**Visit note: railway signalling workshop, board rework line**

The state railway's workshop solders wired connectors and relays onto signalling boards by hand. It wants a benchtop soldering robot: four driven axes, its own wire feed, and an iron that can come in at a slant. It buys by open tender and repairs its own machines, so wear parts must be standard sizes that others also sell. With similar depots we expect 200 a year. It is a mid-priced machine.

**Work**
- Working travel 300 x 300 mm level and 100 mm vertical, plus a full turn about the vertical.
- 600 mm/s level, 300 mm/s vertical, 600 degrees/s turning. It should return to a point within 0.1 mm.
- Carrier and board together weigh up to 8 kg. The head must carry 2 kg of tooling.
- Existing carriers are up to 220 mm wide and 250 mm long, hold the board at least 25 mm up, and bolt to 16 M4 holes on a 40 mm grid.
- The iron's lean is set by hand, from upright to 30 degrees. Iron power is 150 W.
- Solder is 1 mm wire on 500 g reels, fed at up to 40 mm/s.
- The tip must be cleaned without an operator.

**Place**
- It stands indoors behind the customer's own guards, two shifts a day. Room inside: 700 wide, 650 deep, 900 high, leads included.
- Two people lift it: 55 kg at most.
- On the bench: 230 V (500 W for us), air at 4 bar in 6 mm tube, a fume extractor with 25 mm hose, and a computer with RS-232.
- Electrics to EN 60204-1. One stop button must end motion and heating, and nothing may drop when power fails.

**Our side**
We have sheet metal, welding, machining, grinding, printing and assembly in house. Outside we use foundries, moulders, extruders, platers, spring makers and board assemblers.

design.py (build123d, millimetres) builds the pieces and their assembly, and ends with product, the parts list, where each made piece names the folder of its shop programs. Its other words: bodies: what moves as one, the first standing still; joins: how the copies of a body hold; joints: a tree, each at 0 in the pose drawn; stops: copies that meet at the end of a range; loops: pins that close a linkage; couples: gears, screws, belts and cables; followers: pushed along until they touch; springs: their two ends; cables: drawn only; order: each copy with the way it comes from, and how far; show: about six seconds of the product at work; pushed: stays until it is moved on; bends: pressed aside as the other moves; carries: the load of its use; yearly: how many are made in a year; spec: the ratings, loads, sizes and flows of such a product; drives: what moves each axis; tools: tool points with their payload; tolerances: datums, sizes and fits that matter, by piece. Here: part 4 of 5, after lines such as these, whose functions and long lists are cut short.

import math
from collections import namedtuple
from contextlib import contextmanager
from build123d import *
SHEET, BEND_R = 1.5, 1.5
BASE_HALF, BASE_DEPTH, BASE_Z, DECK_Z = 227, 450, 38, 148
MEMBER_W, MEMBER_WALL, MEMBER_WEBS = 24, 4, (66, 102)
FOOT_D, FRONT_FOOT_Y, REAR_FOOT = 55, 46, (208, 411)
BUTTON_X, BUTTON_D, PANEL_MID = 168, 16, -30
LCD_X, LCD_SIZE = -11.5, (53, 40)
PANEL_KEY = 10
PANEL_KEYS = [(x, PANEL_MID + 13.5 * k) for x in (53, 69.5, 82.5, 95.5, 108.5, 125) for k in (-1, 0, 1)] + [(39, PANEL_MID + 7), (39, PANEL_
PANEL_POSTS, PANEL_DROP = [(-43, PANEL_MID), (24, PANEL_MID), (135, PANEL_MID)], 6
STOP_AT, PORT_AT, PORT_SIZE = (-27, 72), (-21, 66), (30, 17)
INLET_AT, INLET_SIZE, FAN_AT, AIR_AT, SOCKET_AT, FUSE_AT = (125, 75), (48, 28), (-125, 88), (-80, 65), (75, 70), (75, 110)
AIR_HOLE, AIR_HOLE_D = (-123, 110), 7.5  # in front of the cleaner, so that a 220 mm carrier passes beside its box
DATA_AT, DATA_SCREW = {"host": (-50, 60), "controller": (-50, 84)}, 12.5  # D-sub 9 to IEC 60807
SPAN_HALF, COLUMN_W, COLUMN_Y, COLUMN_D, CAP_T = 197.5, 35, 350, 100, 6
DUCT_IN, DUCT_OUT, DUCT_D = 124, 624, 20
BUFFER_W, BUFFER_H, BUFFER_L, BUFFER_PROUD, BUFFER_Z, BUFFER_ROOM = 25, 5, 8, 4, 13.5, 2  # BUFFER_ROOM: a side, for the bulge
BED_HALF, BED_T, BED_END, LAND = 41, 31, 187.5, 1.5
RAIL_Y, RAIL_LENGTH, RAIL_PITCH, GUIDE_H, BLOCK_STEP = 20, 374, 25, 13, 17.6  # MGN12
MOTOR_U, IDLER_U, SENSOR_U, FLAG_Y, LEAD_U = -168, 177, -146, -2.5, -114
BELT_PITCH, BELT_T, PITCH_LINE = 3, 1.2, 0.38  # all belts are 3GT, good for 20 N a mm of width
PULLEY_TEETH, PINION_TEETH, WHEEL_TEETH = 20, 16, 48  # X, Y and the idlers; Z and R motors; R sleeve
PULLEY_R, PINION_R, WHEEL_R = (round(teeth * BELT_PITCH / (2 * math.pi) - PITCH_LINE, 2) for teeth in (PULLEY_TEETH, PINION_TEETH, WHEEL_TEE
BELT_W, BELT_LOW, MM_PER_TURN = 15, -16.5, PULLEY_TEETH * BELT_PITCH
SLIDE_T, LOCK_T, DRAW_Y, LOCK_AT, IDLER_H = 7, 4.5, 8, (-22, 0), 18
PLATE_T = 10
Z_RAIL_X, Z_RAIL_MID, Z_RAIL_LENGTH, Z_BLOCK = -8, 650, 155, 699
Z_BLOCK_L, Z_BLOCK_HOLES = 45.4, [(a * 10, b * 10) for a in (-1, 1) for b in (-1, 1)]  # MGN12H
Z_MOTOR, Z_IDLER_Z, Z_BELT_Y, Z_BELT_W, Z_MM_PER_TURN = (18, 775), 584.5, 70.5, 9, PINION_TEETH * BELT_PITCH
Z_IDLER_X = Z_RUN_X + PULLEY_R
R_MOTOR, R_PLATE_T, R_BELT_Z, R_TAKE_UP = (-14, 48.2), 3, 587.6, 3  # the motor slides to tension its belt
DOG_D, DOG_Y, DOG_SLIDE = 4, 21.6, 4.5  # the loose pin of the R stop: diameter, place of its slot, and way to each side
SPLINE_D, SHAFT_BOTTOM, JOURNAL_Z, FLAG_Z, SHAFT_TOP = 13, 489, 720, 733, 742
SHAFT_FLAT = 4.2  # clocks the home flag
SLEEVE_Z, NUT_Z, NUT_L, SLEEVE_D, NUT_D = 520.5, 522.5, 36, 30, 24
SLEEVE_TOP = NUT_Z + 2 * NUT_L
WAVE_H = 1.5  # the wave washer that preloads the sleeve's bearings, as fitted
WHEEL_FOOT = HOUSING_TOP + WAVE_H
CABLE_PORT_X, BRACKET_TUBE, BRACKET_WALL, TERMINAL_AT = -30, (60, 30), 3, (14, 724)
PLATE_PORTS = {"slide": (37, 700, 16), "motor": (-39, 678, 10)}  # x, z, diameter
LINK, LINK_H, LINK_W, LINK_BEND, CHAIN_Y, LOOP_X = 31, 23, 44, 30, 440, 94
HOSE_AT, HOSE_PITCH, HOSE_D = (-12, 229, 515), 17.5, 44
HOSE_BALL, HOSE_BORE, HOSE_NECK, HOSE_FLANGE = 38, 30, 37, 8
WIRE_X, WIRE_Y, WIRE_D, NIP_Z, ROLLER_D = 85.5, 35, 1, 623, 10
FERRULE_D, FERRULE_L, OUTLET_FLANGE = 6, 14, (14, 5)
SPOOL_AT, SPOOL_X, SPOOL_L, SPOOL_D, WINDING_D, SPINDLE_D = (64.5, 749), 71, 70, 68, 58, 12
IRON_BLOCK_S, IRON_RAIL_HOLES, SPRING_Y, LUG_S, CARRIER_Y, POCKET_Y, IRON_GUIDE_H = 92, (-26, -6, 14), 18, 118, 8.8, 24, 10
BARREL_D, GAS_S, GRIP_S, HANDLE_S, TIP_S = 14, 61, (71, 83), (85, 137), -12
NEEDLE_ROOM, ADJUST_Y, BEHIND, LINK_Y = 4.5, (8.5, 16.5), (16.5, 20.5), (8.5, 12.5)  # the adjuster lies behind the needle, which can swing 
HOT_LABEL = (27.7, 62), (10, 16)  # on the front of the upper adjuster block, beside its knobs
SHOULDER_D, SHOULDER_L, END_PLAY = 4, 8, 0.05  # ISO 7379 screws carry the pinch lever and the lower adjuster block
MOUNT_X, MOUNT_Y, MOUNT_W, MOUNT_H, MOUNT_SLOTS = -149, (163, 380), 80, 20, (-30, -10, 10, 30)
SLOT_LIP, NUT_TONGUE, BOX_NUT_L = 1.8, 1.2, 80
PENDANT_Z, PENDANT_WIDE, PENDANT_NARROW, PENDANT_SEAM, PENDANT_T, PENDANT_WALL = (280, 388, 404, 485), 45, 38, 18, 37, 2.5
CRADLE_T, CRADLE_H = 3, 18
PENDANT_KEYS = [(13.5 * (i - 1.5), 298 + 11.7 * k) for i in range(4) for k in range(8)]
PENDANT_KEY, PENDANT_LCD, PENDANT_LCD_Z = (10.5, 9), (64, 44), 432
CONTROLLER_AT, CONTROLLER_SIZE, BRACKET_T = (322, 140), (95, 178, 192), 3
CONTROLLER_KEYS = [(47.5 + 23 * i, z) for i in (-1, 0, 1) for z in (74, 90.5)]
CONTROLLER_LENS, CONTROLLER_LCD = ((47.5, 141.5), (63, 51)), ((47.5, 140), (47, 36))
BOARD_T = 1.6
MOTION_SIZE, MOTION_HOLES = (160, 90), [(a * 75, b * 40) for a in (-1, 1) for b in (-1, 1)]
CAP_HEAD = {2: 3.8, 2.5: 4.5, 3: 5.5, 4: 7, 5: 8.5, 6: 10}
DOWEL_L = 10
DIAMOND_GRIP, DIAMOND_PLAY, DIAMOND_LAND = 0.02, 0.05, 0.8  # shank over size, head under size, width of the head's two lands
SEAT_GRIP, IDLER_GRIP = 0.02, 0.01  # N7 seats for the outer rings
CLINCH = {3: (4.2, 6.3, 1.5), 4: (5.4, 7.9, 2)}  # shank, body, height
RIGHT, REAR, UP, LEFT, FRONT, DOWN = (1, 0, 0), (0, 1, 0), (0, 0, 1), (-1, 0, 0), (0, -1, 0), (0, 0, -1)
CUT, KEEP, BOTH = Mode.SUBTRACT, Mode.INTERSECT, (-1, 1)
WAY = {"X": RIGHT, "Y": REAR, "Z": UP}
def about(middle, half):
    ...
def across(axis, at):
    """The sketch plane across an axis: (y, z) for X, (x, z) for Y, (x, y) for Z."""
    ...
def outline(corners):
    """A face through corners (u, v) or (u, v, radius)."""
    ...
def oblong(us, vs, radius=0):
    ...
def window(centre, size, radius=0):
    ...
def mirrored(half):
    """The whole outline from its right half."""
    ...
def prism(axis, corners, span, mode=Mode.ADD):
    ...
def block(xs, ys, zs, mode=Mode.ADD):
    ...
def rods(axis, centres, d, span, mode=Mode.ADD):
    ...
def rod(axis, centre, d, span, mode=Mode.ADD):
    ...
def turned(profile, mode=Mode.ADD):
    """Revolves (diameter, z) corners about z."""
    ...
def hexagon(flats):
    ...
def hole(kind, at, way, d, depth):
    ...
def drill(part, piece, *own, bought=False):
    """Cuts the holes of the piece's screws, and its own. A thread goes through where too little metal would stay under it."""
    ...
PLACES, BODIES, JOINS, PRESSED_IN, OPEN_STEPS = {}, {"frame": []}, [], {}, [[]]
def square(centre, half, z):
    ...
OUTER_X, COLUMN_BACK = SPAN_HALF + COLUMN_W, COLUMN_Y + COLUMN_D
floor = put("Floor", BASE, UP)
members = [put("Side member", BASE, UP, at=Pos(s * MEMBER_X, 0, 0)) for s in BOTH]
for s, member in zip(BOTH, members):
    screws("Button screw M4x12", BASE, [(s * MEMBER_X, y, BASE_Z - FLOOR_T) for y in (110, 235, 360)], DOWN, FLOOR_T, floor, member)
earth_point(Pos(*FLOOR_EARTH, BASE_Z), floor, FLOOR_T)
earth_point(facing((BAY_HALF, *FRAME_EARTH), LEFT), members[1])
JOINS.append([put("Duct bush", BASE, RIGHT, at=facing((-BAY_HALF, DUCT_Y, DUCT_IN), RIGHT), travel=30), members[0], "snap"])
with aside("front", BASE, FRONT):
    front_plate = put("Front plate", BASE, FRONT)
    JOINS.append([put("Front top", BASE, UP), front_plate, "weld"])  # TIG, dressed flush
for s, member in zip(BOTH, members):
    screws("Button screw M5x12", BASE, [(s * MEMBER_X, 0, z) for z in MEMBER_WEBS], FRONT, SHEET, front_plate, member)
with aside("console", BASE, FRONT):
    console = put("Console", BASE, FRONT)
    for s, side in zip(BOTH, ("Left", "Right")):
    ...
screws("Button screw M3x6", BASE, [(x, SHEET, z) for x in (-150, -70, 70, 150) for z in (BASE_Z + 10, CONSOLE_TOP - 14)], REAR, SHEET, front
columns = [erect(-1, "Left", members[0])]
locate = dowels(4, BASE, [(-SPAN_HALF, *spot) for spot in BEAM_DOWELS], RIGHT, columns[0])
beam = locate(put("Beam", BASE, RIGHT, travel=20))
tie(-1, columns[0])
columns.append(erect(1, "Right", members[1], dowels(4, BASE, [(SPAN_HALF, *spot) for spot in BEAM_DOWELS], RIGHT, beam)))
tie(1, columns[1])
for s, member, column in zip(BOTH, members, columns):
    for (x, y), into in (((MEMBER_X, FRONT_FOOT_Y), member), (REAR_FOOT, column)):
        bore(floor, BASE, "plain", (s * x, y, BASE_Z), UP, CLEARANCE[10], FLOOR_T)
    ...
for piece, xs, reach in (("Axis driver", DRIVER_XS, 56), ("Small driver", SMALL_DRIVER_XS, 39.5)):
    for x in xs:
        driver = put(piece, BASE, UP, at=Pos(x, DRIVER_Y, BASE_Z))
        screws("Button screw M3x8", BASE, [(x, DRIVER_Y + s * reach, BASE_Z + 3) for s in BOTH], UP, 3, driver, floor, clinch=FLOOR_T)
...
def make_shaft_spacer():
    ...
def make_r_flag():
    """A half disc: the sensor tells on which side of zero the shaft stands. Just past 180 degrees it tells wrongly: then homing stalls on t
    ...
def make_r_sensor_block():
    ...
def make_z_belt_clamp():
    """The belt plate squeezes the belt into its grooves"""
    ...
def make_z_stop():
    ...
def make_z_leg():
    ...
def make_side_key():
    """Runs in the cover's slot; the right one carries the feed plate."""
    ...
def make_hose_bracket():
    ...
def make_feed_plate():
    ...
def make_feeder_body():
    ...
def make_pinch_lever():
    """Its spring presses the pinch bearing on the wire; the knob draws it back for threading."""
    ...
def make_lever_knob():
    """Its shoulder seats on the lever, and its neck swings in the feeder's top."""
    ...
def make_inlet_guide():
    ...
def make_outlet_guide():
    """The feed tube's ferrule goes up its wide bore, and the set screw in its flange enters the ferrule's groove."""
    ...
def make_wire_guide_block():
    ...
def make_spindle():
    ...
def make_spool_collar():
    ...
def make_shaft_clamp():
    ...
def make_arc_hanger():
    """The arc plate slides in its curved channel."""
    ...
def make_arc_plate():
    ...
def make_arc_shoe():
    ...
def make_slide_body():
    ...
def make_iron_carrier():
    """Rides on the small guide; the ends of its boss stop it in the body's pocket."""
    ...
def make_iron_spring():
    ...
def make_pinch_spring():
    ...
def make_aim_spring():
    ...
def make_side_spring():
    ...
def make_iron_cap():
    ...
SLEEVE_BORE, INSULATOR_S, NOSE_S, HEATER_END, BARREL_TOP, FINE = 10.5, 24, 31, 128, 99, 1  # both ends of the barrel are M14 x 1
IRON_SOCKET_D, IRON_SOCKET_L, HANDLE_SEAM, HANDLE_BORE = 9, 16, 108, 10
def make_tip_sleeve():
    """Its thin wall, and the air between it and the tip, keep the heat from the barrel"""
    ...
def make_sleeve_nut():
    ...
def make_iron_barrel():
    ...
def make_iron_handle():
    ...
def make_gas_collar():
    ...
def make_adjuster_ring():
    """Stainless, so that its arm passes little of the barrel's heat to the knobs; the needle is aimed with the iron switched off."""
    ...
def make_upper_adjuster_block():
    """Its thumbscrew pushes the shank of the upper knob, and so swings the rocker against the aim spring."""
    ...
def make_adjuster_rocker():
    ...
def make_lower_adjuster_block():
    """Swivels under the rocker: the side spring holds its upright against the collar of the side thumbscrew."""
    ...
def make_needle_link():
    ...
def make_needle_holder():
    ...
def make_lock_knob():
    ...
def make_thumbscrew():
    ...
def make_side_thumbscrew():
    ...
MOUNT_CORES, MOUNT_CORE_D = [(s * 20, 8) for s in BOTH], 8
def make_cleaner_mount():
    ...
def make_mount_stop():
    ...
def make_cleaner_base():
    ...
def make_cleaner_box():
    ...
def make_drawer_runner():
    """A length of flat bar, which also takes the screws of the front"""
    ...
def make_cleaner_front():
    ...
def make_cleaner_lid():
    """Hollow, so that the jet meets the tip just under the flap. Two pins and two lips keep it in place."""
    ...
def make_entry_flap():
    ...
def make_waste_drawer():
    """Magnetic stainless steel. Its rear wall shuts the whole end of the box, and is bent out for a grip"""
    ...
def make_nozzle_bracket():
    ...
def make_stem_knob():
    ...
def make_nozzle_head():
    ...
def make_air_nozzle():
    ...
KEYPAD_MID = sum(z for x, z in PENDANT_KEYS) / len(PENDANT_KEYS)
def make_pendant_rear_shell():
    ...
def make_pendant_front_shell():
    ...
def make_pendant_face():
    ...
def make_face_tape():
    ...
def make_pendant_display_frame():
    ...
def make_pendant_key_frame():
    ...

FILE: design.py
def make_pendant_cradle():
    """The pendant drops in from above and hangs on its shoulders."""
    inner, reach = PENDANT_NARROW + 0.3, PENDANT_T + 8.5
    plain = [(inner + 3, -CRADLE_T, 2)]
    ribbed = [(inner + 4.5, -CRADLE_T, 2), (inner + 4.5, reach - 13, 2.2), (inner + 3, reach - 10, 2.2)]
    hook = [(inner + 3, reach, 2), (inner - 6, reach), (inner - 6, reach - 3), (inner, reach - 3, 2.2), (inner, 0, 2.2)]
    with BuildPart() as part:
        for arm, height in ((plain + hook, CRADLE_H), (ribbed + hook, CRADLE_H / 2)):
            prism("Y", arm + [(-x, *rest) for x, *rest in arm[::-1]], (PENDANT_Z[1] - height, PENDANT_Z[1]))
        drill(part, "Pendant cradle")
    return part.part


def make_controller_bracket():
    with BuildPart() as part:
        prism("X", oblong((COLUMN_Y + 8, 498), (170, 310), 5), (OUTER_X, OUTER_X + BRACKET_T))
        drill(part, "Controller bracket")
    return part.part


# ---------------------------------------------------------------- pieces: boards

BOARD_OUTLINES = {"Motion board": window((0, 0), MOTION_SIZE, 2), "Head board": window((0, 0), (70, 50), 2),
                  "Panel board": oblong((-49, 141), about(PANEL_MID, 19), 2), "Pendant board": oblong((-34.5, 34.5), (292, 471), 2)}


def board(piece):
    with BuildPart() as part:
        prism("Z", BOARD_OUTLINES[piece], (0, BOARD_T))
        drill(part, piece)
    return part.part


def make_motion_board():
    return board("Motion board")


def make_head_board():
    return board("Head board")


def make_panel_board():
    return board("Panel board")


def make_pendant_board():
    return board("Pendant board")


# ---------------------------------------------------------------- bought parts: fasteners and bearings


def make_screw(piece):
    kind, size = piece.rsplit(" ", 1)
    d, length = map(float, size.lstrip("M").split("x"))
    shank = [(0, -length), (0.77 * d, -length), (d, 0.12 * d - length)]
    with BuildPart() as part:
        if kind == "Cap screw":
            head, top = CAP_HEAD[d], d
            turned([*shank, (d, 0), (head, 0), (head, 0.9 * d), (0.9 * head, d), (0, d)])
        elif kind == "Flat screw":
            top = 0
            turned([*shank, (d, -0.62 * d), (2.24 * d, 0), (0, 0)])
        elif kind == "Set screw":
            top = 0
            turned([*shank, (d, 0), (0, 0)])
        else:
            top = 0.55 * d if kind == "Button screw" else 0.83 * d
            turned([*shank, (d, 0), (1.9 * d, 0), (1.9 * d, 0.15 * top), (1.6 * d, 0.6 * top), (0.9 * d, top), (0, top)])
        prism("Z", hexagon(d * (0.8 if kind == "Cap screw" else 0.5 if kind == "Set screw" else 0.62)), (top - 0.45 * d, top), CUT)
    return part.part


def make_nut(d, flats, height):
    with BuildPart() as part:
        prism("Z", hexagon(flats), (0, height))
        rod("Z", (0, 0), d, (0, height), CUT)
    return part.part


def make_round(*profile):
    """A bought part of revolution, from (diameter, z) corners."""
    with BuildPart() as part:
        turned(list(profile))
    return part.part


def make_tube(inside, outside, low, high):
    return make_round(*oblong((inside, outside), (low, high)))


def make_pin(d, length):
    return make_round((0, 0), (0.84 * d, 0), (d, 0.08 * d), (d, length - 0.08 * d), (0.84 * d, length), (0, length))


def make_diamond_pin(d):
    """A round shank, and a head that is relieved along x."""
    shank, head, half, lead = d + DIAMOND_GRIP, d - DIAMOND_PLAY, DOWEL_L / 2, 0.4
    with BuildPart() as part:
        turned([(0, half), (head, half), (head, DOWEL_L - lead), (head - 2 * lead, DOWEL_L), (0, DOWEL_L)])
        prism("Z", mirrored([(DIAMOND_LAND / 2, -head / 2), (0.4 * d, 0), (DIAMOND_LAND / 2, head / 2)]), (half, DOWEL_L), KEEP)
        turned([(0, 0), (shank - 2 * lead, 0), (shank, lead), (shank, half), (0, half)])
    return part.part


def make_shoulder_screw():
    """Its shoulder stands on z = 0."""
    d, top = SHOULDER_D - 0.03, SHOULDER_L + 3
    with BuildPart() as part:
        turned([(0, -7), (2.4, -7), (3, -6.7), (3, 0), (d, 0), (d, SHOULDER_L), (7, SHOULDER_L), (7, top - 0.3), (6.4, top), (0, top)])
        prism("Z", hexagon(2), (top - 2, top), CUT)
    return part.part


def make_grommet(d, t, length=0):
    """Its flange lies on z = 0, and its barb springs out behind a wall of thickness t."""
    tail = [(d - 3, -length), (d - 0.8, -length), (d - 0.2, 0.5 - length), (d - 0.2, -t - 2)] if length else [(d - 3, -t - 2), (d - 0.8, -t - 2)]
    return make_round(*tail, (d + 0.8, -t - 0.3), (d + 0.8, -t), (d - 0.1, -t), (d - 0.1, 0), (d + 2.5, 0), (d + 2.5, 1.2), (d - 3, 1.2))


def make_shaft_nut():
    with BuildPart() as part:
        turned([(10, 0), (16, 0), (18, 1), (18, 4), (14, 5.2), (10, 5.2)])
        with BuildSketch():
            with PolarLocations(9, 4):
                Rectangle(3, 3)
        extrude(amount=5.2, mode=CUT)
    return part.part


def make_clinch_nut(d):
    shank, body, height = CLINCH[d]
    return make_round((d, -0.9), (shank, -0.9), (shank, 0), (body, 0), (body, height), (d, height))


def make_buffer(height):
    return make_round((0, 0), (8, 0), (6.7, -height), (0, -height))


def make_axis_buffer():
    face = BED_END - BUFFER_PROUD
    with BuildPart() as part:
        block((face, face + BUFFER_L), about(0, BUFFER_W / 2), (BUFFER_Z, BUFFER_Z + BUFFER_H))
    return part.part


def make_wave_washer():
    return make_tube(SLEEVE_D + 0.2, 34, 0, WAVE_H)


def make_inner_ring(d, outside, width):
    return make_tube(d, d + 0.32 * (outside - d), 0, width)


def make_outer_ring(d, outside, width):
    gap, rim = d + 0.32 * (outside - d) + 0.1, outside - 0.25 * (outside - d)
    return make_round((gap, 0.3), (rim, 0.3), (rim, 0), (outside, 0), (outside, width), (rim, width), (rim, width - 0.3), (gap, width - 0.3))


def make_idler_clip():
    with BuildPart() as part:
        rod("Z", (0, 0), 7, (0, 0.6))
        rod("Z", (0, 0), 3.2, (0, 0.6), CUT)
        prism("Z", [(0, 1.35), (-4, 1.8), (-4, -1.8), (0, -1.35)], (0, 0.6), CUT)
    return part.part


def make_t_nut(piece, length):
    with BuildPart() as part:
        prism("Y", mirrored([(2.95, NUT_TONGUE), (2.95, 0), (5, 0), (5, -1.5), (3.4, -3.2)]), about(0, length / 2))
        drill(part, piece, bought=True)
    return part.part


def make_nut_key():
    with BuildPart() as part:
        block(about(0, KEY_W / 2), about(0, KEY_W / 2), (-8, 8))
    return part.part


# ---------------------------------------------------------------- bought parts: guides, motors and belts


def make_rail(length, holes, width=12, height=8, seat=3.5):
    with BuildPart() as part:
        half = width / 2
        prism("X", mirrored([(half, 0), (half, height - 3.5), (half - 1, height - 2.5), (half, height - 1.5), (half, height)]), length)
        rods("Z", [(x, 0) for x in holes], 3.5, (0, height), CUT)
        rods("Z", [(x, 0) for x in holes], 6, (seat, height), CUT)
    return part.part


def make_guide_block(piece, length=34.7, width=27, low=3, top=GUIDE_H, rail=(12, 8)):
    half, height = rail[0] / 2 + 0.05, rail[1]
    with BuildPart() as part:
        prism("X", mirrored([(width / 2, top), (width / 2, low), (half, low), (half, height - 3.45), (half - 0.95, height - 2.5), (half, height - 1.55), (half, height + 0.3)]), about(0, length / 2))
        drill(part, piece, bought=True)
    return part.part

def make_stator(piece, size, length, shaft, brake=0, socket=False):
    """NEMA 23 (56.4 square, clear holes, 38.1 pilot) or NEMA 17 (42 square, M3 holes, 22 pilot); the face lies at z = 0."""
    half, large = size / 2, size > 50
    with BuildPart() as part:
        prism("Z", oblong(about(0, half), about(0, half), 4), (-length, 0))
        rod("Z", (0, 0), 38.1 if large else 22, (0, 1.6 if large else 2))
        if large:
            for x, y, z in square((0, 0), half, 0):
                prism("Z", window((x, y), (19, 19), 4), (-length, -5), CUT)
        if socket:
            block((-8, 8), (half, half + 4), (2 - length, 10 - length))  # JST PH
        if brake:
            rod("Z", (0, 0), 42, (-length - brake, -length))
        rod("Z", (0, 0), shaft + 0.1, (-15, 2), CUT)
        drill(part, piece, bought=True)
    return part.part


def make_rotor(d, length, flat):
    with BuildPart() as part:
        turned([(0, -15), (d, -15), (d, length - 0.4), (d - 0.8, length), (0, length)])
        block((-d, -flat), (-d, d), (3, length), CUT)
    return part.part


def make_pulley(piece, teeth, r, width, flange, hub, bore_d, lip=0):
    """A flanged timing pulley; the belt lies from z = 0 to width, and the hub (diameter, z) is below it."""
    groove = 2 * math.pi * r / teeth * 0.6
    with BuildPart() as part:
        with BuildSketch(across("Z", -0.5)):
            Circle(r)
            with PolarLocations(r - 0.15 * groove, teeth):
                Circle(groove / 2, mode=CUT)
        extrude(amount=width + 1)
        rod("Z", (0, 0), flange, (-1.3, -0.5))
        rod("Z", (0, 0), flange, (width + 0.5, width + 1.3))
        rod("Z", (0, 0), hub[0], (hub[1] + (R_PLATE_T + 0.4 - WAVE_H) * bool(lip), -1))
        if lip:
            rod("Z", (0, 0), 33.6, (hub[1], -1))  # bears on the wave washer
            rod("Z", (0, 0), hub[0] - 4, (width + 1, lip + 2))
            rod("Z", (0, 0), SPLINE_D + 3, (0, lip + 2), CUT)
        rod("Z", (0, 0), bore_d, (hub[1], lip or width + 2), CUT)
        drill(part, piece, bought=True)
    return part.part


def make_idler():
    with BuildPart() as part:
        with BuildSketch():
            Circle(PULLEY_R)
            with PolarLocations(PULLEY_R - 0.26, PULLEY_TEETH):
                Circle(0.87, mode=CUT)
        extrude(amount=IDLER_H)
        for z in (0, IDLER_H - 1):
            rod("Z", (0, 0), 21.5, (z, z + 1))
        seat = [(0, 0), (11.6, 0), (11 - IDLER_GRIP, 0.3), (11 - IDLER_GRIP, 5), (9.5, 5)]
        turned(seat + [(d, IDLER_H - z) for d, z in seat[::-1]], CUT)
    return part.part


def make_belt(axis, wheels, t, span):
    """A timing belt round two wheels (u, v, radius); its teeth are left off"""
    (u0, v0, r0), (u1, v1, r1) = wheels
    along, lean = math.atan2(v1 - v0, u1 - u0), math.acos((r0 - r1) / math.hypot(u1 - u0, v1 - v0))
    with BuildPart() as part:
        for more, mode in ((t, Mode.ADD), (0, CUT)):
            a, b, c, d, e, f = [(u + (r + more) * math.cos(along + turn), v + (r + more) * math.sin(along + turn))
                                for (u, v, r), turns in zip(wheels, ((lean, math.pi, -lean), (-lean, 0, lean))) for turn in turns]
            loop = Wire([Edge.make_three_point_arc(a, b, c), Edge.make_line(c, d), Edge.make_three_point_arc(d, e, f), Edge.make_line(f, a)])
            extrude(across(axis, span[0]) * Face(loop), span[1] - span[0], dir=WAY[axis], mode=mode)
    return part.part


def make_spline_shaft():
    with BuildPart() as part:
        turned([(5.5, SHAFT_BOTTOM), (SPLINE_D - 1, SHAFT_BOTTOM), (SPLINE_D, SHAFT_BOTTOM + 0.5), (SPLINE_D, JOURNAL_Z), (10, JOURNAL_Z), (10, SHAFT_TOP - 0.5), (9, SHAFT_TOP), (5.5, SHAFT_TOP)])
        rods("Z", [(0, s * SPLINE_D / 2) for s in BOTH], 2.4, (SHAFT_BOTTOM, JOURNAL_Z), CUT)
        block((-5, 5), (SHAFT_FLAT, 6), (FLAG_Z - 0.5, SHAFT_TOP), CUT)
    return part.part


def make_spline_nut():
    with BuildPart() as part:
        turned(oblong((SPLINE_D + 0.06, NUT_D), (0, NUT_L)))
        rods("Z", [(0, s * SPLINE_D / 2) for s in BOTH], 2.34, (2, NUT_L - 2))
        block((NUT_D / 2 - KEY_W / 2, NUT_D), about(0, KEY_W / 2), about(NUT_L / 2, 8), CUT)
    return part.part


def make_home_sensor():
    with BuildPart() as part:
        block((-12, 12), (-5, 5), (0, 2))
        block((-3.5, 3.5), (-5, 5), (2, 12))
        block((-4, 4), (-1.5, 1.5), (5, 12), CUT)
        drill(part, "Home sensor", bought=True)
    return part.part


# ---------------------------------------------------------------- bought parts: chain, hose, spool and iron


def make_chain_link(piece):
    """Outer plates with eyes at x = 0, inner plates with pins at x = LINK; it bends toward +z."""
    r, half, first, last = LINK_H / 2, LINK_W / 2, piece != "Chain fixed end", piece != "Chain moving end"
    with BuildPart() as part:
        with BuildSketch(Plane.XZ):
            with Locations((LINK / 2, 0)):
                SlotCenterToCenter(LINK, LINK_H)
        extrude(amount=half, both=True)
        block((-r, LINK + r), about(0, half - 4), about(0, r - 2.5), CUT)
        block((LINK - 8.5 if last else LINK - 4, LINK + r), about(0, half - 4), about(0, r), CUT)
        block((-r, 8.5 if first else 4), about(0, half - 4), about(0, r), CUT)
        if first:
            block((-r, r + 0.4), (half - 4.1, half - 2), about(0, r), CUT)
            block((-r, r + 0.4), (2 - half, 4.1 - half), about(0, r), CUT)
            rod("Y", (0, 0), 6.2, about(0, half), CUT)
        else:
            block((-r, LINK), about(0, half - 4), (0, r), CUT)
        if last:
            for s in BOTH:
                skin = s * (half - 2.1), s * half
                rod("Y", (LINK, 0), LINK_H + 0.8, skin, CUT)
                block((LINK - r - 0.4, LINK + r), skin, (0, r), CUT)
                block((LINK - 6, LINK + r), skin, (-r, 0), CUT)
                rod("Y", (LINK, 0), 6, (s * (half - 3), s * (half - 0.3)))
        else:
            block((LINK - 4, LINK + r), about(0, half), about(0, r), CUT)
        drill(part, piece, bought=True)
    return part.part


def make_hose_segment(mouth=False):
    """A socket about the origin, and the ball that the next socket snaps over."""
    with BuildPart() as part:
        with BuildSketch(Plane.XZ):
            Circle(HOSE_D / 2)
            if not mouth:
                with Locations((0, HOSE_PITCH)):
                    Circle(HOSE_BALL / 2)
            Circle(HOSE_BALL / 2 + 0.02, mode=CUT)
            add(outline(oblong((HOSE_BORE / 2, HOSE_D), (-3.5, 9 if mouth else HOSE_PITCH + 6))), mode=KEEP)
        revolve(axis=Axis.Z)
    return part.part


def make_hose_elbow():
    """Its spigot takes the 25 mm hose of the extractor, which stands by itself."""
    with BuildPart() as part:
        prism("Z", oblong((-18, 18), (-18, 18), 4), (-HOSE_FLANGE, 0))
        with BuildSketch(Plane.XZ):
            with Locations((0, -HOSE_NECK)):
                Circle(HOSE_BALL / 2)
            add(outline(oblong((0, HOSE_BORE / 2 + 1.5), (-HOSE_NECK, -HOSE_FLANGE))))
            add(outline(oblong((0, HOSE_D), (-HOSE_NECK - 6, 0))), mode=KEEP)
        revolve(axis=Axis.Z)
        rod("Y", (0, -15), 25, (0, 40))
        rod("Z", (0, 0), HOSE_BORE, (-HOSE_NECK - 6, -HOSE_FLANGE), CUT)
        rod("Y", (0, -15), 22, (0, 40), CUT)
        drill(part, "Hose elbow", bought=True)
    return part.part


def make_solder_spool():
    return make_round((SPINDLE_D + 0.4, 0), (SPOOL_D, 0), (SPOOL_D, 2.5), (46, 2.5), (46, SPOOL_L - 2.5), (SPOOL_D, SPOOL_L - 2.5), (SPOOL_D, SPOOL_L), (SPINDLE_D + 0.4, SPOOL_L))


def make_solder_wire():
    """The outer layer lies in open turns."""
    turns, r = 22, WINDING_D / 2
    step = (SPOOL_L - 5) / (2 * turns)
    with BuildPart() as part:
        with BuildSketch(Plane.XZ):
            with BuildLine():
                for k in range(2 * turns):
                    ThreePointArc((r, 2.5 + k * step), (r + 0.09 * (-1) ** k, 2.5 + (k + 0.5) * step), (r, 2.5 + (k + 1) * step))
                Polyline((r, SPOOL_L - 2.5), (23, SPOOL_L - 2.5), (23, 2.5), (r, 2.5))
            make_face()
        revolve(axis=Axis.Z)
    return part.part


def make_feed_roller():
    """Knurled where it meets the wire; a set screw bears on the motor's flat."""
    with BuildPart() as part:
        turned([(5.02, -5), (ROLLER_D - 0.6, -5), (ROLLER_D, -4.7), (ROLLER_D, 7.2), (ROLLER_D - 0.6, 7.5), (5.02, 7.5)])
        drill(part, "Feed roller", bought=True)
    return part.part


def make_hot_label():
    """Says how long the barrel stays too hot to touch the knobs."""
    with BuildPart() as part:
        prism("Y", window(*HOT_LABEL, 1), (ADJUST_Y[0] - 0.2, ADJUST_Y[0]))
    return part.part


def make_wire_sensor():
    with BuildPart() as part:
        block((-17.5, 9.5), (-5, 6), (-3, 0))
        block((-4, 9.5), (-5, 6), (-10, -3))
        block((-2, 8), (6, 11), (-9, -4))  # JST PH
        drill(part, "Wire sensor", hole("plain", (0, 0, 0), UP, 2, 10), bought=True)
    return part.part


def make_soldering_tip():
    return make_round((0, TIP_S), (1.5, TIP_S), (6.5, -0.5), (6.5, 2), (9, 2), (9, 22), (5, 22), (5, 6), (0, 4.5))


def make_iron_socket():
    """The lead plugs into its top, and the heater cartridge into its foot."""
    foot, floor = -IRON_SOCKET_L, HEATER_END + 0.5 - HANDLE_S[1]
    return make_round((6.1, foot), (8.2, foot), (8.2, -8), (IRON_SOCKET_D, -8), (IRON_SOCKET_D, 0), (10, 0), (10, 1.2), (7, 1.2), (7, -6), (0, -6), (0, floor), (6.1, floor))


def make_heater():
    return make_round((0, 6.5), (4.9, 6.5), (4.9, 22), (9, 22), (9, INSULATOR_S), (0, INSULATOR_S))


def make_cartridge_stem():
    """The thin tube of the heater cartridge, which stays cool at its plug."""
    return make_round((5.5, INSULATOR_S), (6, INSULATOR_S), (6, HEATER_END), (0, HEATER_END), (0, HEATER_END - 8), (5.5, HEATER_END - 8))


def make_feed_needle():
    return make_round((1.1, -46.5), (1.7, -46.5), (1.7, -36), (5, -32), (6.5, -30), (6.5, -17), (7.5, -17), (7.5, -14), (3, -14), (3, 12), (1.1, 12))


def make_tube_fitting():
    """Crimped on the feed tube's lower end, and screwed onto the needle."""
    return make_round((3, 5), (7, 5), (7, 11), (8, 11), (8, 16), (4, 16), (4, 30), (3.5, 30), (3.5, 20), (1.2, 20), (1.2, 12), (3, 12))


def make_tube_ferrule():
    """Crimped on the feed tube, and sold with it."""
    low, high = about(OUTLET_FLANGE[1] / 2, 1.6)
    return make_round((3.5, 0), (FERRULE_D, 0), (FERRULE_D, low), (FERRULE_D - 1, low), (FERRULE_D - 1, high), (FERRULE_D, high), (FERRULE_D, FERRULE_L - 0.4), (FERRULE_D - 0.8, FERRULE_L), (3.5, FERRULE_L))


# ---------------------------------------------------------------- bought parts: controls and electrics


def make_levelling_foot():
    return make_round((0, 0), (FOOT_D, 0), (FOOT_D, 10), (21, 24), (18, 24), (18, 27), (10, 27), (10, BASE_Z + 16), (0, BASE_Z + 16))


def make_key_mat(base, keys, size, thick, high):
    """Silicone keys on one mat; a pocket under each takes its switch."""
    with BuildPart() as part:
        prism("Z", base, (0, thick))
        for key in keys:
            prism("Z", window(key, size, 1), (thick, high))
            prism("Z", window(key, (8, 7)), (0, 3), CUT)
    return part.part


def make_display(size, thick, high):
    with BuildPart() as part:
        prism("Z", window((0, 0), (size[0] + 2, size[1] + 1)), (0, thick))
        prism("Z", window((0, 0), [v - 0.4 for v in size], 1), (thick, high))
    return part.part


def make_pendant_port():
    with BuildPart() as part:
        prism("X", window((0, 0), [v - 0.3 for v in PORT_SIZE], 0.5), (0, 16))
        prism("X", window((0, 0), [v + 6 for v in PORT_SIZE], 2), (SHEET, SHEET + 1.5))
        prism("X", window((0, 0), [v - 1.6 for v in PORT_SIZE]), (0, 13), CUT)
        rod("X", (0, 0), 8, (5, 13))  # M8 to IEC 61076-2-104, as on the pendant: its plug is 10 across
        rod("X", (0, 0), 5.5, (5, 11), CUT)
    return part.part


def make_data_socket():
    with BuildPart() as part:
        prism("Y", window((0, 0), (30.8, 12.5), 1), (-1, 0))
        rods("Y", [(s * DATA_SCREW, 0) for s in BOTH], 5.5, (-5, 0))  # its threaded inserts
        prism("Y", mirrored([(8.4, 4, 2), (7, -4, 2)]), (0, 6))
        prism("Y", window((0, 0), (18, 10.6), 2), (-9, 0))
        drill(part, "Data socket", bought=True)
    return part.part


def make_driver(piece, length, width, height):
    with BuildPart() as part:
        block(about(0, width / 2), about(0, length / 2), (0, 3))
        block((-width / 2 + 8, width / 2), about(0, length / 2 - 8), (3, height - 10))
        for z in range(8, int(height) - 12, 8):
            block((-width / 2, 0), about(0, length / 2 - 8), (z, z + 2))  # fins
        for s in BOTH:
            block((-2, 8), (s * 4, s * (length / 2 - 12)), (height - 10, height))  # plug-in terminals
        drill(part, piece, bought=True)
    return part.part


def make_power_supply():
    with BuildPart() as part:
        block(about(0, 57.5), about(0, 107.5), (0, 30))
        block(about(0, 45), (93, 107.5), (16, 30), CUT)  # terminal row
        rod("Z", (15, -45), 58, (29, 30), CUT)
        drill(part, "Power supply", bought=True)
    return part.part


def make_flanged_unit(piece, length, width, height):
    with BuildPart() as part:
        block(about(0, length / 2), about(0, width / 2), (0, 3))
        block(about(0, length / 2 - 8), about(0, width / 2), (3, height))
        drill(part, piece, bought=True)
    return part.part


def make_mains_inlet():
    with BuildPart() as part:
        prism("Y", window((0, 0), (54, 50), 5), (0, 3))
        prism("Y", window((0, 0), [v - 0.6 for v in INLET_SIZE], 1), (-38, 0))
        prism("Y", [(-21, -8), (3, -8), (3, 4), (-1, 8), (-17, 8), (-21, 4)], (-13, 3), CUT)  # IEC 60320 C14
        block((9, 20), (3, 6), (-9, 9))  # rocker
        drill(part, "Mains inlet", bought=True)
    return part.part


def make_fan():
    with BuildPart() as part:
        prism("Y", window((0, 0), (60, 60), 4), (-15, 0))
        rod("Y", (0, 0), 56, (-15, 0), CUT)
        rod("Y", (0, 0), 24, (-15, -1))
        block((-29, 29), (-15, -12), (-2, 2))
        block((-2, 2), (-15, -12), (-29, 29))
        drill(part, "Fan", bought=True)
    return part.part


def make_earth_lug():
    with BuildPart() as part:
        rod("Z", (0, 0), 9, (0, 1))
        drill(part, "Earth lug", bought=True)
    return part.part


def make_motor_plug_housing():
    with BuildPart() as part:
        prism("Y", window((0, 0), (30, 26), 1.5), (0, 55))
        rods("Y", [(s * 10.5, 0) for s in BOTH], 6.2, (3, 55), CUT)
        drill(part, "Motor plug housing", bought=True)
    return part.part


def make_mount_end_cap():
    """One peg is round; the other is an upright blade, which finds its core at any pitch that the profile has"""
    pegs = MOUNT_Y[0], MOUNT_Y[0] + 7
    with BuildPart() as part:
        rod("Y", MOUNT_CORES[1], MOUNT_CORE_D, pegs)
        prism("Y", window(MOUNT_CORES[1], (1.6, MOUNT_H)), pegs, KEEP)
        prism("Y", oblong(about(0, MOUNT_W / 2), (0, MOUNT_H), 0.8), (MOUNT_Y[0] - 3, MOUNT_Y[0]))
        rod("Y", MOUNT_CORES[0], MOUNT_CORE_D + 0.04, pegs)
    return part.part


def make_controller_case():
    w, depth, h = CONTROLLER_SIZE
    with BuildPart() as part:
        prism("Z", [(0, 5), (10.5, 0), (w - 10.5, 0), (w, 5), (w, depth), (0, depth)], (0, h))
        prism("Y", oblong((0, w), (0, h), 4), (0, depth), KEEP)
        prism("Y", window(*CONTROLLER_LENS), (0, 1), CUT)
        for key in CONTROLLER_KEYS:
            prism("Y", window(key, (18, 13), 1), (0, 1), CUT)
        block((10.5, w - 10.5), (0, 0.8), (21, 22), CUT)
        for x in (10.5, w - 10.5):
            block(about(x, 0.4), (0, 0.8), (0, h), CUT)
        rods("Y", [(30, 40), (65, 40), (47.5, 80)], 18, (depth, depth + 6))  # heater, mains and data sockets
        drill(part, "Controller case", bought=True)
    return part.part


def make_face_insert(corners, proud, opening=None):
    with BuildPart() as part:
        prism("Y", corners, (-proud, 1))
        if opening:
            prism("Y", opening, (-proud, 1), CUT)
    return part.part


# ---------------------------------------------------------------- assembly


def copies(piece, shape):
    return [at * shape for at in PLACES[piece]]


if __name__ == "__main__":
    assembly = Compound(children=[
        *copies("Floor", make_floor()),  # Floor
        *copies("Side member", make_side_member()),  # Side member
        *copies("Cross bar", make_cross_bar()),  # Cross bar
        *copies("Front plate", make_front_plate()),  # Front plate
        *copies("Front top", make_front_top()),  # Front top
        *copies("Console", make_console()),  # Console
        *copies("Left console end", make_left_console_end()),  # Left console end
        *copies("Right console end", make_right_console_end()),  # Right console end
        *copies("Panel bezel", make_panel_bezel()),  # Panel bezel
        *copies("Rear panel", make_rear_panel()),  # Rear panel
        *copies("Deck", make_deck()),  # Deck
        *copies("Y apron", make_y_apron()),  # Y apron
        *copies("Left column", make_left_column()),  # Left column
        *copies("Right column", make_right_column()),  # Right column
        *copies("Column cap", make_column_cap()),  # Column cap
        *copies("Beam", make_beam()),  # Beam
        *copies("Tie plate", make_tie_plate()),  # Tie plate
        *copies("Axis bed", make_axis_bed()),  # Axis bed
        *copies("End block", make_end_block()),  # End block
        *copies("Cover post", make_cover_post()),  # Cover post
        *copies("Tension slide", make_tension_slide()),  # Tension slide
        *copies("Idler shaft", make_idler_shaft()),  # Idler shaft
        *copies("Idler", make_idler()),  # Idler
        *copies("Idler spacer", make_idler_spacer()),  # Idler spacer

        *copies("Belt clamp", make_belt_clamp()),  # Belt clamp
        *copies("Belt plate", make_belt_plate()),  # Belt plate
        *copies("Axis flag", make_axis_flag()),  # Axis flag
        *copies("Saddle", make_saddle()),  # Saddle
        *copies("X carriage", make_x_carriage()),  # X carriage
        *copies("Table", make_table()),  # Table
        *copies("Y cap", make_y_cap()),  # Y cap
        *copies("Y cover", make_y_cover()),  # Y cover
        *copies("X cover", make_x_cover()),  # X cover
        *copies("Head cover", make_head_cover()),  # Head cover
        *copies("Head top", make_head_top()),  # Head top
        *copies("Head rear cover", make_head_rear_cover()),  # Head rear cover
        *copies("Chain bracket", make_chain_bracket()),  # Chain bracket
        *copies("Head plate", make_head_plate()),  # Head plate
        *copies("Head shelf", make_head_shelf()),  # Head shelf
        *copies("Head bottom", make_head_bottom()),  # Head bottom
        *copies("R housing", make_r_housing()),  # R housing
        *copies("Housing spacer", make_housing_spacer()),  # Housing spacer
        *copies("R motor plate", make_r_motor_plate()),  # R motor plate
        *copies("Sleeve", make_sleeve()),  # Sleeve
        *copies("Z plate", make_z_plate()),  # Z plate
        *copies("Z flag", make_z_flag()),  # Z flag
        *copies("Z arm", make_z_arm()),  # Z arm
        *copies("Bearing retainer", make_bearing_retainer()),  # Bearing retainer
        *copies("Shaft spacer", make_shaft_spacer()),  # Shaft spacer
        *copies("R flag", make_r_flag()),  # R flag
        *copies("R sensor block", make_r_sensor_block()),  # R sensor block
        *copies("Z belt clamp", make_z_belt_clamp()),  # Z belt clamp
        *copies("Z stop", make_z_stop()),  # Z stop
        *copies("Z leg", make_z_leg()),  # Z leg
        *copies("Side key", make_side_key()),  # Side key
        *copies("Hose bracket", make_hose_bracket()),  # Hose bracket
        *copies("Feed plate", make_feed_plate()),  # Feed plate
        *copies("Feeder body", make_feeder_body()),  # Feeder body
        *copies("Pinch lever", make_pinch_lever()),  # Pinch lever
        *copies("Lever knob", make_lever_knob()),  # Lever knob
        *copies("Inlet guide", make_inlet_guide()),  # Inlet guide
        *copies("Outlet guide", make_outlet_guide()),  # Outlet guide
        *copies("Wire guide block", make_wire_guide_block()),  # Wire guide block
        *copies("Spindle", make_spindle()),  # Spindle
        *copies("Spool collar", make_spool_collar()),  # Spool collar
        *copies("Shaft clamp", make_shaft_clamp()),  # Shaft clamp
        *copies("Arc hanger", make_arc_hanger()),  # Arc hanger
        *copies("Arc plate", make_arc_plate()),  # Arc plate
        *copies("Arc shoe", make_arc_shoe()),  # Arc shoe
        *copies("Slide body", make_slide_body()),  # Slide body
        *copies("Iron carrier", make_iron_carrier()),  # Iron carrier
        *copies("Iron cap", make_iron_cap()),  # Iron cap
        *copies("Soldering tip", make_soldering_tip()),  # Soldering tip
        *copies("Tip sleeve", make_tip_sleeve()),  # Tip sleeve
        *copies("Sleeve nut", make_sleeve_nut()),  # Sleeve nut
        *copies("Iron barrel", make_iron_barrel()),  # Iron barrel
        *copies("Iron handle", make_iron_handle()),  # Iron handle
        *copies("Gas collar", make_gas_collar()),  # Gas collar
        *copies("Adjuster ring", make_adjuster_ring()),  # Adjuster ring
        *copies("Upper adjuster block", make_upper_adjuster_block()),  # Upper adjuster block
        *copies("Adjuster rocker", make_adjuster_rocker()),  # Adjuster rocker
        *copies("Lower adjuster block", make_lower_adjuster_block()),  # Lower adjuster block
        *copies("Needle link", make_needle_link()),  # Needle link
        *copies("Needle holder", make_needle_holder()),  # Needle holder
        *copies("Lock knob", make_lock_knob()),  # Lock knob
        *copies("Thumbscrew", make_thumbscrew()),  # Thumbscrew
        *copies("Side thumbscrew", make_side_thumbscrew()),  # Side thumbscrew
        *copies("Cleaner mount", make_cleaner_mount()),  # Cleaner mount
        *copies("Mount stop", make_mount_stop()),  # Mount stop
        *copies("Cleaner box", make_cleaner_box()),  # Cleaner box
        *copies("Cleaner base", make_cleaner_base()),  # Cleaner base
        *copies("Drawer runner", make_drawer_runner()),  # Drawer runner
        *copies("Cleaner front", make_cleaner_front()),  # Cleaner front
        *copies("Cleaner lid", make_cleaner_lid()),  # Cleaner lid
        *copies("Entry flap", make_entry_flap()),  # Entry flap
        *copies("Waste drawer", make_waste_drawer()),  # Waste drawer
        *copies("Nozzle bracket", make_nozzle_bracket()),  # Nozzle bracket
        *copies("Stem knob", make_stem_knob()),  # Stem knob
        *copies("Nozzle head", make_nozzle_head()),  # Nozzle head
        *copies("Air nozzle", make_air_nozzle()),  # Air nozzle
        *copies("Pendant rear shell", make_pendant_rear_shell()),  # Pendant rear shell
        *copies("Pendant front shell", make_pendant_front_shell()),  # Pendant front shell
        *copies("Pendant face", make_pendant_face()),  # Pendant face
        *copies("Face tape", make_face_tape()),  # Face tape
        *copies("Pendant display frame", make_pendant_display_frame()),  # Pendant display frame
        *copies("Pendant key frame", make_pendant_key_frame()),  # Pendant key frame
        *copies("Pendant cradle", make_pendant_cradle()),  # Pendant cradle
        *copies("Controller bracket", make_controller_bracket()),  # Controller bracket
        *copies("Motion board", make_motion_board()),  # Motion board
        *copies("Head board", make_head_board()),  # Head board
        *copies("Panel board", make_panel_board()),  # Panel board
        *copies("Pendant board", make_pendant_board()),  # Pendant board
        *copies("Foot nut", make_nut(10, 16, 8.4)),  # Foot nut
        *copies("Shaft nut", make_shaft_nut()),  # Shaft nut
        *copies("Nut M3", make_nut(3, 5.5, 2.4)),  # Nut M3
        *copies("Nut M4", make_nut(4, 7, 3.2)),  # Nut M4
        *copies("Socket nut", make_nut(8, 10, 2.5)),  # Socket nut
        *copies("Button nut", make_nut(BUTTON_D, 19, 3)),  # Button nut
        *copies("Clinch nut M3", make_clinch_nut(3)),  # Clinch nut M3
        *copies("Clinch nut M4", make_clinch_nut(4)),  # Clinch nut M4
        *copies("Standoff M3x6", make_tube(3, 4.2, 0, 6)),  # Standoff M3x6
        *copies("Standoff M3x10", make_tube(3, 4.2, 0, 10)),  # Standoff M3x10
        *copies("Board spacer", make_tube(3.2, 6, 0, 5)),  # Board spacer
        *copies("T-nut", make_t_nut("T-nut", 10)),  # T-nut
        *copies("Double T-nut", make_t_nut("Double T-nut", BOX_NUT_L)),  # Double T-nut
        *copies("Nut key", make_nut_key()),  # Nut key
        *copies("Nozzle stem", make_pin(5, 40)),  # Nozzle stem
        *copies("Dowel 2", make_pin(2, DOWEL_L)),  # Dowel 2
        *copies("Dowel 3", make_pin(3, DOWEL_L)),  # Dowel 3
        *copies("Dowel 4", make_pin(4, DOWEL_L)),  # Dowel 4
        *copies("Diamond pin 3", make_diamond_pin(3)),  # Diamond pin 3
        *copies("Diamond pin 4", make_diamond_pin(4)),  # Diamond pin 4
        *copies("Stop pin", make_pin(DOG_D, 8)),  # Stop pin
        *copies("Shoulder screw", make_shoulder_screw()),  # Shoulder screw
        *copies("Magnet", make_round((0, 0), (6, 0), (6, 3), (0, 3))),  # Magnet
        *copies("Washer", make_tube(4.3, 9, 0, 0.8)),  # Washer
        *copies("Toothed washer", make_tube(4.3, 8, 0, 0.5)),  # Toothed washer
        *copies("Duct bush", make_grommet(DUCT_D, MEMBER_WALL, MEMBER_W)),  # Duct bush
        *copies("Cover bush", make_grommet(DUCT_D, SHEET, SHEET + BRACKET_WALL)),  # Cover bush
        *copies("Slide grommet", make_grommet(PLATE_PORTS["slide"][2], PLATE_T)),  # Slide grommet
        *copies("Motor grommet", make_grommet(PLATE_PORTS["motor"][2], PLATE_T)),  # Motor grommet
        *copies("Deck grommet", make_grommet(AIR_HOLE_D, SHEET)),  # Deck grommet
        *copies("Idler clip", make_idler_clip()),  # Idler clip
        *copies("Iron spring", make_iron_spring()),  # Iron spring
        *copies("Pinch spring", make_pinch_spring()),  # Pinch spring
        *copies("Aim spring", make_aim_spring()),  # Aim spring
        *copies("Side spring", make_side_spring()),  # Side spring
        *copies("Buffer", make_buffer(3)),  # Buffer
        *copies("Axis buffer", make_axis_buffer()),  # Axis buffer
        *copies("Wave washer", make_wave_washer()),  # Wave washer
        *copies("Idler bearing outer ring", make_outer_ring(5, 11, 5)),  # Idler bearing outer ring
        *copies("Idler bearing inner ring", make_inner_ring(5, 11, 5)),  # Idler bearing inner ring
        *copies("Top bearing outer ring", make_outer_ring(10, 22, 6)),  # Top bearing outer ring
        *copies("Top bearing inner ring", make_inner_ring(10, 22, 6)),  # Top bearing inner ring
        *copies("Pinch bearing outer ring", make_outer_ring(3, ROLLER_D, 4)),  # Pinch bearing outer ring
        *copies("Pinch bearing inner ring", make_inner_ring(3, ROLLER_D, 4)),  # Pinch bearing inner ring
        *copies("Sleeve bearing outer ring", make_outer_ring(SLEEVE_D, 42, 7)),  # Sleeve bearing outer ring
        *copies("Sleeve bearing inner ring", make_inner_ring(SLEEVE_D, 42, 7)),  # Sleeve bearing inner ring
        *copies("Rail", make_rail(about(0, RAIL_LENGTH / 2), [RAIL_PITCH * k for k in range(-7, 8)])),  # Rail
        *copies("Z rail", make_rail(about(0, Z_RAIL_LENGTH / 2), [RAIL_PITCH * (k - 2.5) for k in range(6)])),  # Z rail
        *copies("Guide block", make_guide_block("Guide block")),  # Guide block
        *copies("Z guide block", make_guide_block("Z guide block", Z_BLOCK_L)),  # Z guide block
        *copies("Iron guide rail", make_rail((-31.5, 19.5), IRON_RAIL_HOLES, 9, 6.5, 3)),  # Iron guide rail
        *copies("Iron guide block", make_guide_block("Iron guide block", 28.9, 20, 2, IRON_GUIDE_H, (9, 6.5))),  # Iron guide block
        *copies("Spline shaft", make_spline_shaft()),  # Spline shaft
        *copies("Spline nut", make_spline_nut()),  # Spline nut
        *copies("Axis motor stator", make_stator("Axis motor stator", 56.4, 76, 8)),  # Axis motor stator
        *copies("Axis motor rotor", make_rotor(8, 24, 3.5)),  # Axis motor rotor
        *copies("Z motor stator", make_stator("Z motor stator", 56.4, 45, 6.35, 22)),  # Z motor stator
        *copies("Z motor rotor", make_rotor(6.35, 24, 2.8)),  # Z motor rotor
        *copies("R motor stator", make_stator("R motor stator", 42, 40, 5)),  # R motor stator
        *copies("R motor rotor", make_rotor(5, 20, 2)),  # R motor rotor
        *copies("Feed motor stator", make_stator("Feed motor stator", 42, 34, 5, socket=True)),  # Feed motor stator
        *copies("Feed motor rotor", make_rotor(5, 20, 2)),  # Feed motor rotor
        *copies("Feed roller", make_feed_roller()),  # Feed roller
        *copies("Axis pulley", make_pulley("Axis pulley", PULLEY_TEETH, PULLEY_R, BELT_W, 21.5, (16, -8.5), 8)),  # Axis pulley
        *copies("Z pulley", make_pulley("Z pulley", PINION_TEETH, PINION_R, Z_BELT_W, 18, (16, -8.5), 6.35)),  # Z pulley
        *copies("R motor pulley", make_pulley("R motor pulley", PINION_TEETH, PINION_R, 6, 18, (14, -6), 5)),  # R motor pulley
        *copies("Sleeve pulley", make_pulley("Sleeve pulley", WHEEL_TEETH, WHEEL_R, 6, 49, (38, WHEEL_FOOT - R_BELT_Z), SLEEVE_D, SLEEVE_TOP - R_BELT_Z)),  # Sleeve pulley
        *copies("Axis belt", make_belt("Z", [(u, 0, PULLEY_R) for u in (MOTOR_U, IDLER_U)], BELT_T, (BELT_LOW, BELT_LOW + BELT_W))),  # Axis belt
        *copies("Z belt", make_belt("Y", [(*Z_MOTOR, PINION_R), (Z_IDLER_X, Z_IDLER_Z, PULLEY_R)], BELT_T, (Z_BELT_Y, Z_BELT_Y + Z_BELT_W))),  # Z belt
        *copies("R belt", make_belt("Z", [(0, 0, WHEEL_R), (*R_MOTOR, PINION_R)], BELT_T, (R_BELT_Z, R_BELT_Z + 6))),  # R belt
        *copies("Home sensor", make_home_sensor()),  # Home sensor
        *copies("Chain fixed end", make_chain_link("Chain fixed end")),  # Chain fixed end
        *copies("Chain link", make_chain_link("Chain link")),  # Chain link
        *copies("Chain moving end", make_chain_link("Chain moving end")),  # Chain moving end
        *copies("Hose elbow", make_hose_elbow()),  # Hose elbow
        *copies("Hose segment", make_hose_segment()),  # Hose segment
        *copies("Hose mouth", make_hose_segment(mouth=True)),  # Hose mouth
        *copies("Solder spool", make_solder_spool()),  # Solder spool
        *copies("Solder wire", make_solder_wire()),  # Solder wire
        *copies("Wire sensor", make_wire_sensor()),  # Wire sensor
        *copies("Heater", make_heater()),  # Heater
        *copies("Cartridge stem", make_cartridge_stem()),  # Cartridge stem
        *copies("Heater insulator", make_tube(6.2, 9, INSULATOR_S, NOSE_S)),  # Heater insulator
        *copies("Gas fitting", make_round((0, -3), (3, -3), (3, 0), (8.5, 0), (8.5, 7), (6, 7), (6, 10), (0, 10))),  # Gas fitting
        *copies("Feed needle", make_feed_needle()),  # Feed needle
        *copies("Tube fitting", make_tube_fitting()),  # Tube fitting
        *copies("Tube ferrule", make_tube_ferrule()),  # Tube ferrule
        *copies("Hot label", make_hot_label()),  # Hot label
        *copies("Iron socket", make_iron_socket()),  # Iron socket
        *copies("Heater terminal", make_flanged_unit("Heater terminal", 40, 10, 12)),  # Heater terminal
        *copies("Data socket", make_data_socket()),  # Data socket
        *copies("Nozzle fitting", make_round((2.5, -3), (5, -3), (5, 0), (8, 0), (8, 9), (7, 9), (7, 12), (4.1, 12), (4.1, 2), (2.5, 2))),  # Nozzle fitting
        *copies("Nozzle plug", make_round((0, -3), (5, -3), (5, 0), (7, 0), (7, 3), (0, 3))),  # Nozzle plug
        *copies("Mount end cap", make_mount_end_cap()),  # Mount end cap
        *copies("Levelling foot", make_levelling_foot()),  # Levelling foot
        *copies("Start button", make_round((0, -25), (BUTTON_D - 1, -25), (BUTTON_D - 1, -9), (BUTTON_D, -9), (BUTTON_D, 0), (23, 0), (23, 1), (18, 3.5), (15, 3.5), (15, 4.5), (0, 4.5))),  # Start button
        *copies("Stop button", make_round((0, -28), (BUTTON_D - 1, -28), (BUTTON_D - 1, -9), (BUTTON_D, -9), (BUTTON_D, 0), (20, 0), (20, 8), (17, 8), (17, 22), (25, 22), (25, 26), (20, 28.5), (0, 29.5))),  # Stop button
        *copies("Pendant port", make_pendant_port()),  # Pendant port
        *copies("Panel display", make_display(LCD_SIZE, PANEL_DROP - SHEET, PANEL_DROP + 0.4)),  # Panel display
        *copies("Panel key mat", make_key_mat(oblong((32, 131.5), about(PANEL_MID, 19.5), 1), PANEL_KEYS, (PANEL_KEY, PANEL_KEY), PANEL_DROP - SHEET, PANEL_DROP + 1.5)),  # Panel key mat
        *copies("Pendant display", make_display(PENDANT_LCD, 6, 10.5)),  # Pendant display
        *copies("Pendant key mat", make_key_mat(window((0, KEYPAD_MID), (55, 94), 1), PENDANT_KEYS, PENDANT_KEY, 6, 11.8)),  # Pendant key mat
        *copies("Axis driver", make_driver("Axis driver", 118, 34, 75)),  # Axis driver
        *copies("Small driver", make_driver("Small driver", 86, 24, 55)),  # Small driver
        *copies("Power supply", make_power_supply()),  # Power supply
        *copies("Safety relay", make_flanged_unit("Safety relay", 80, 24, 44)),  # Safety relay
        *copies("Air valve", make_flanged_unit("Air valve", 42, 20, 50)),  # Air valve
        *copies("Mains inlet", make_mains_inlet()),  # Mains inlet
        *copies("Fan", make_fan()),  # Fan
        *copies("Air inlet", make_round((6.1, -18), (BUTTON_D, -18), (BUTTON_D, 0), (20, 0), (20, 4), (14, 4), (14, 10), (6.1, 10))),  # Air inlet
        *copies("Heater socket", make_round((0, -14), (BUTTON_D, -14), (BUTTON_D, 0), (19, 0), (19, 3), (15, 3), (15, 12), (0, 12))),  # Heater socket
        *copies("Fuse holder", make_round((0, -30), (BUTTON_D - 1, -30), (BUTTON_D - 1, -9), (BUTTON_D, -9), (BUTTON_D, 0), (19, 0), (19, 3), (14, 3), (14, 11), (0, 11))),  # Fuse holder
        *copies("Pendant socket", make_round((0, -10), (8, -10), (8, 0), (10, 0), (10, 0.8), (5.5, 0.8), (5.5, -5), (0, -5))),  # Pendant socket
        *copies("Earth lug", make_earth_lug()),  # Earth lug
        *copies("Motor plug housing", make_motor_plug_housing()),  # Motor plug housing
        *copies("Controller case", make_controller_case()),  # Controller case
        *copies("Controller lens", make_face_insert(window(*CONTROLLER_LENS), 0, window(*CONTROLLER_LCD))),  # Controller lens
        *copies("Controller display", make_face_insert(window(*CONTROLLER_LCD), 0)),  # Controller display
        *copies("Controller key", make_face_insert(window((0, 0), (18, 13), 1), 1)),  # Controller key
        *copies("Button screw M2.5x8", make_screw("Button screw M2.5x8")),  # Button screw M2.5x8
        *copies("Button screw M3x6", make_screw("Button screw M3x6")),  # Button screw M3x6
        *copies("Button screw M3x8", make_screw("Button screw M3x8")),  # Button screw M3x8
        *copies("Button screw M3x12", make_screw("Button screw M3x12")),  # Button screw M3x12
        *copies("Button screw M4x6", make_screw("Button screw M4x6")),  # Button screw M4x6
        *copies("Button screw M4x8", make_screw("Button screw M4x8")),  # Button screw M4x8
        *copies("Button screw M4x10", make_screw("Button screw M4x10")),  # Button screw M4x10
        *copies("Button screw M4x12", make_screw("Button screw M4x12")),  # Button screw M4x12
        *copies("Button screw M4x20", make_screw("Button screw M4x20")),  # Button screw M4x20
        *copies("Button screw M5x12", make_screw("Button screw M5x12")),  # Button screw M5x12
        *copies("Cap screw M2.5x6", make_screw("Cap screw M2.5x6")),  # Cap screw M2.5x6
        *copies("Cap screw M2.5x8", make_screw("Cap screw M2.5x8")),  # Cap screw M2.5x8
        *copies("Cap screw M2.5x16", make_screw("Cap screw M2.5x16")),  # Cap screw M2.5x16
        *copies("Cap screw M3x5", make_screw("Cap screw M3x5")),  # Cap screw M3x5
        *copies("Cap screw M3x8", make_screw("Cap screw M3x8")),  # Cap screw M3x8
        *copies("Cap screw M3x10", make_screw("Cap screw M3x10")),  # Cap screw M3x10
        *copies("Cap screw M3x12", make_screw("Cap screw M3x12")),  # Cap screw M3x12
        *copies("Cap screw M3x20", make_screw("Cap screw M3x20")),  # Cap screw M3x20
        *copies("Cap screw M3x30", make_screw("Cap screw M3x30")),  # Cap screw M3x30
        *copies("Cap screw M4x10", make_screw("Cap screw M4x10")),  # Cap screw M4x10
        *copies("Cap screw M4x12", make_screw("Cap screw M4x12")),  # Cap screw M4x12
        *copies("Cap screw M4x16", make_screw("Cap screw M4x16")),  # Cap screw M4x16
        *copies("Cap screw M4x35", make_screw("Cap screw M4x35")),  # Cap screw M4x35
        *copies("Cap screw M4x60", make_screw("Cap screw M4x60")),  # Cap screw M4x60
        *copies("Cap screw M5x12", make_screw("Cap screw M5x12")),  # Cap screw M5x12
        *copies("Cap screw M5x25", make_screw("Cap screw M5x25")),  # Cap screw M5x25
        *copies("Cap screw M6x35", make_screw("Cap screw M6x35")),  # Cap screw M6x35
        *copies("Flat screw M3x8", make_screw("Flat screw M3x8")),  # Flat screw M3x8
        *copies("Flat screw M3x10", make_screw("Flat screw M3x10")),  # Flat screw M3x10
        *copies("Flat screw M3x12", make_screw("Flat screw M3x12")),  # Flat screw M3x12
        *copies("Flat screw M4x10", make_screw("Flat screw M4x10")),  # Flat screw M4x10
        *copies("Flat screw M4x12", make_screw("Flat screw M4x12")),  # Flat screw M4x12
        *copies("Flat screw M4x16", make_screw("Flat screw M4x16")),  # Flat screw M4x16
        *copies("Flat screw M4x20", make_screw("Flat screw M4x20")),  # Flat screw M4x20
        *copies("Flat screw M6x16", make_screw("Flat screw M6x16")),  # Flat screw M6x16
        *copies("Set screw M3x3", make_screw("Set screw M3x3")),  # Set screw M3x3
        *copies("Set screw M3x4", make_screw("Set screw M3x4")),  # Set screw M3x4
        *copies("Set screw M3x5", make_screw("Set screw M3x5")),  # Set screw M3x5
        *copies("Set screw M3x8", make_screw("Set screw M3x8")),  # Set screw M3x8
        *copies("Set screw M3x12", make_screw("Set screw M3x12")),  # Set screw M3x12
        *copies("Set screw M4x4", make_screw("Set screw M4x4")),  # Set screw M4x4
        *copies("Set screw M4x6", make_screw("Set screw M4x6")),  # Set screw M4x6
        *copies("Set screw M5x5", make_screw("Set screw M5x5")),  # Set screw M5x5
        *copies("Tapping screw 2.2x6.5", make_screw("Tapping screw 2.2x6.5")),  # Tapping screw 2.2x6.5
        *copies("Tapping screw 2.9x9.5", make_screw("Tapping screw 2.9x9.5")),  # Tapping screw 2.9x9.5
    ])

# ---------------------------------------------------------------- materials and bought parts

ALUMINIUM, EXTRUSION, SHEET_ALUMINIUM, STAINLESS = "aluminium 6061-T6", "aluminium 6063-T6", "aluminium 5052-H32", "stainless steel 303"
DARK, WHITE, BLUE, ORANGE = "#484848 paint", "#f2f2f2 paint", "#566274 paint", "#ee8424 plastic"
BRIGHT, BLACK, BRONZE = "aluminium", "#2a2a2a aluminium", "#7a6856 aluminium"  # anodised
BLACK_SCREWS = "Cap screw M4x35", "Cap screw M6x35", "Cap screw M5x12", "Set screw M3x3"
CONTROLLER_UNIT = "soldering temperature controller with power supply 230 V to 48 V, 150 W, enable input, RS-232, thermostat and thermal cut-out"

MADE = {  # material, finish
    "Floor": ("galvanised steel DX51D", "zinc steel"),
    "Side member": (EXTRUSION, "aluminium"),
    "Cross bar": (ALUMINIUM, "aluminium"),
    "Front plate": ("steel DC01", WHITE),
    "Front top": ("steel DC01", WHITE),
    "Console": ("steel DC01", WHITE),
    "Left console end": ("steel DC01", WHITE),
    "Right console end": ("steel DC01", WHITE),
    "Panel bezel": ("PET", "#55565c plastic"),
    "Rear panel": ("steel DC01", DARK),
    "Deck": ("steel DC01", DARK),
    "Y apron": (SHEET_ALUMINIUM, DARK),
    "Left column": (EXTRUSION, DARK),
    "Right column": (EXTRUSION, DARK),
    "Column cap": (ALUMINIUM, DARK),
    "Beam": (EXTRUSION, DARK),
    "Tie plate": ("mild steel S235", DARK),
    "Axis bed": (EXTRUSION, BRIGHT),
    "End block": (ALUMINIUM, BLACK),
    "Cover post": (ALUMINIUM, BLACK),
    "Tension slide": (ALUMINIUM, BRIGHT),
    "Idler shaft": ("alloy steel 42CrMo4", "blackened steel"),
    "Idler spacer": (STAINLESS, "stainless steel"),
    "Belt clamp": (ALUMINIUM, BRIGHT),
    "Belt plate": ("stainless steel 304", "stainless steel"),
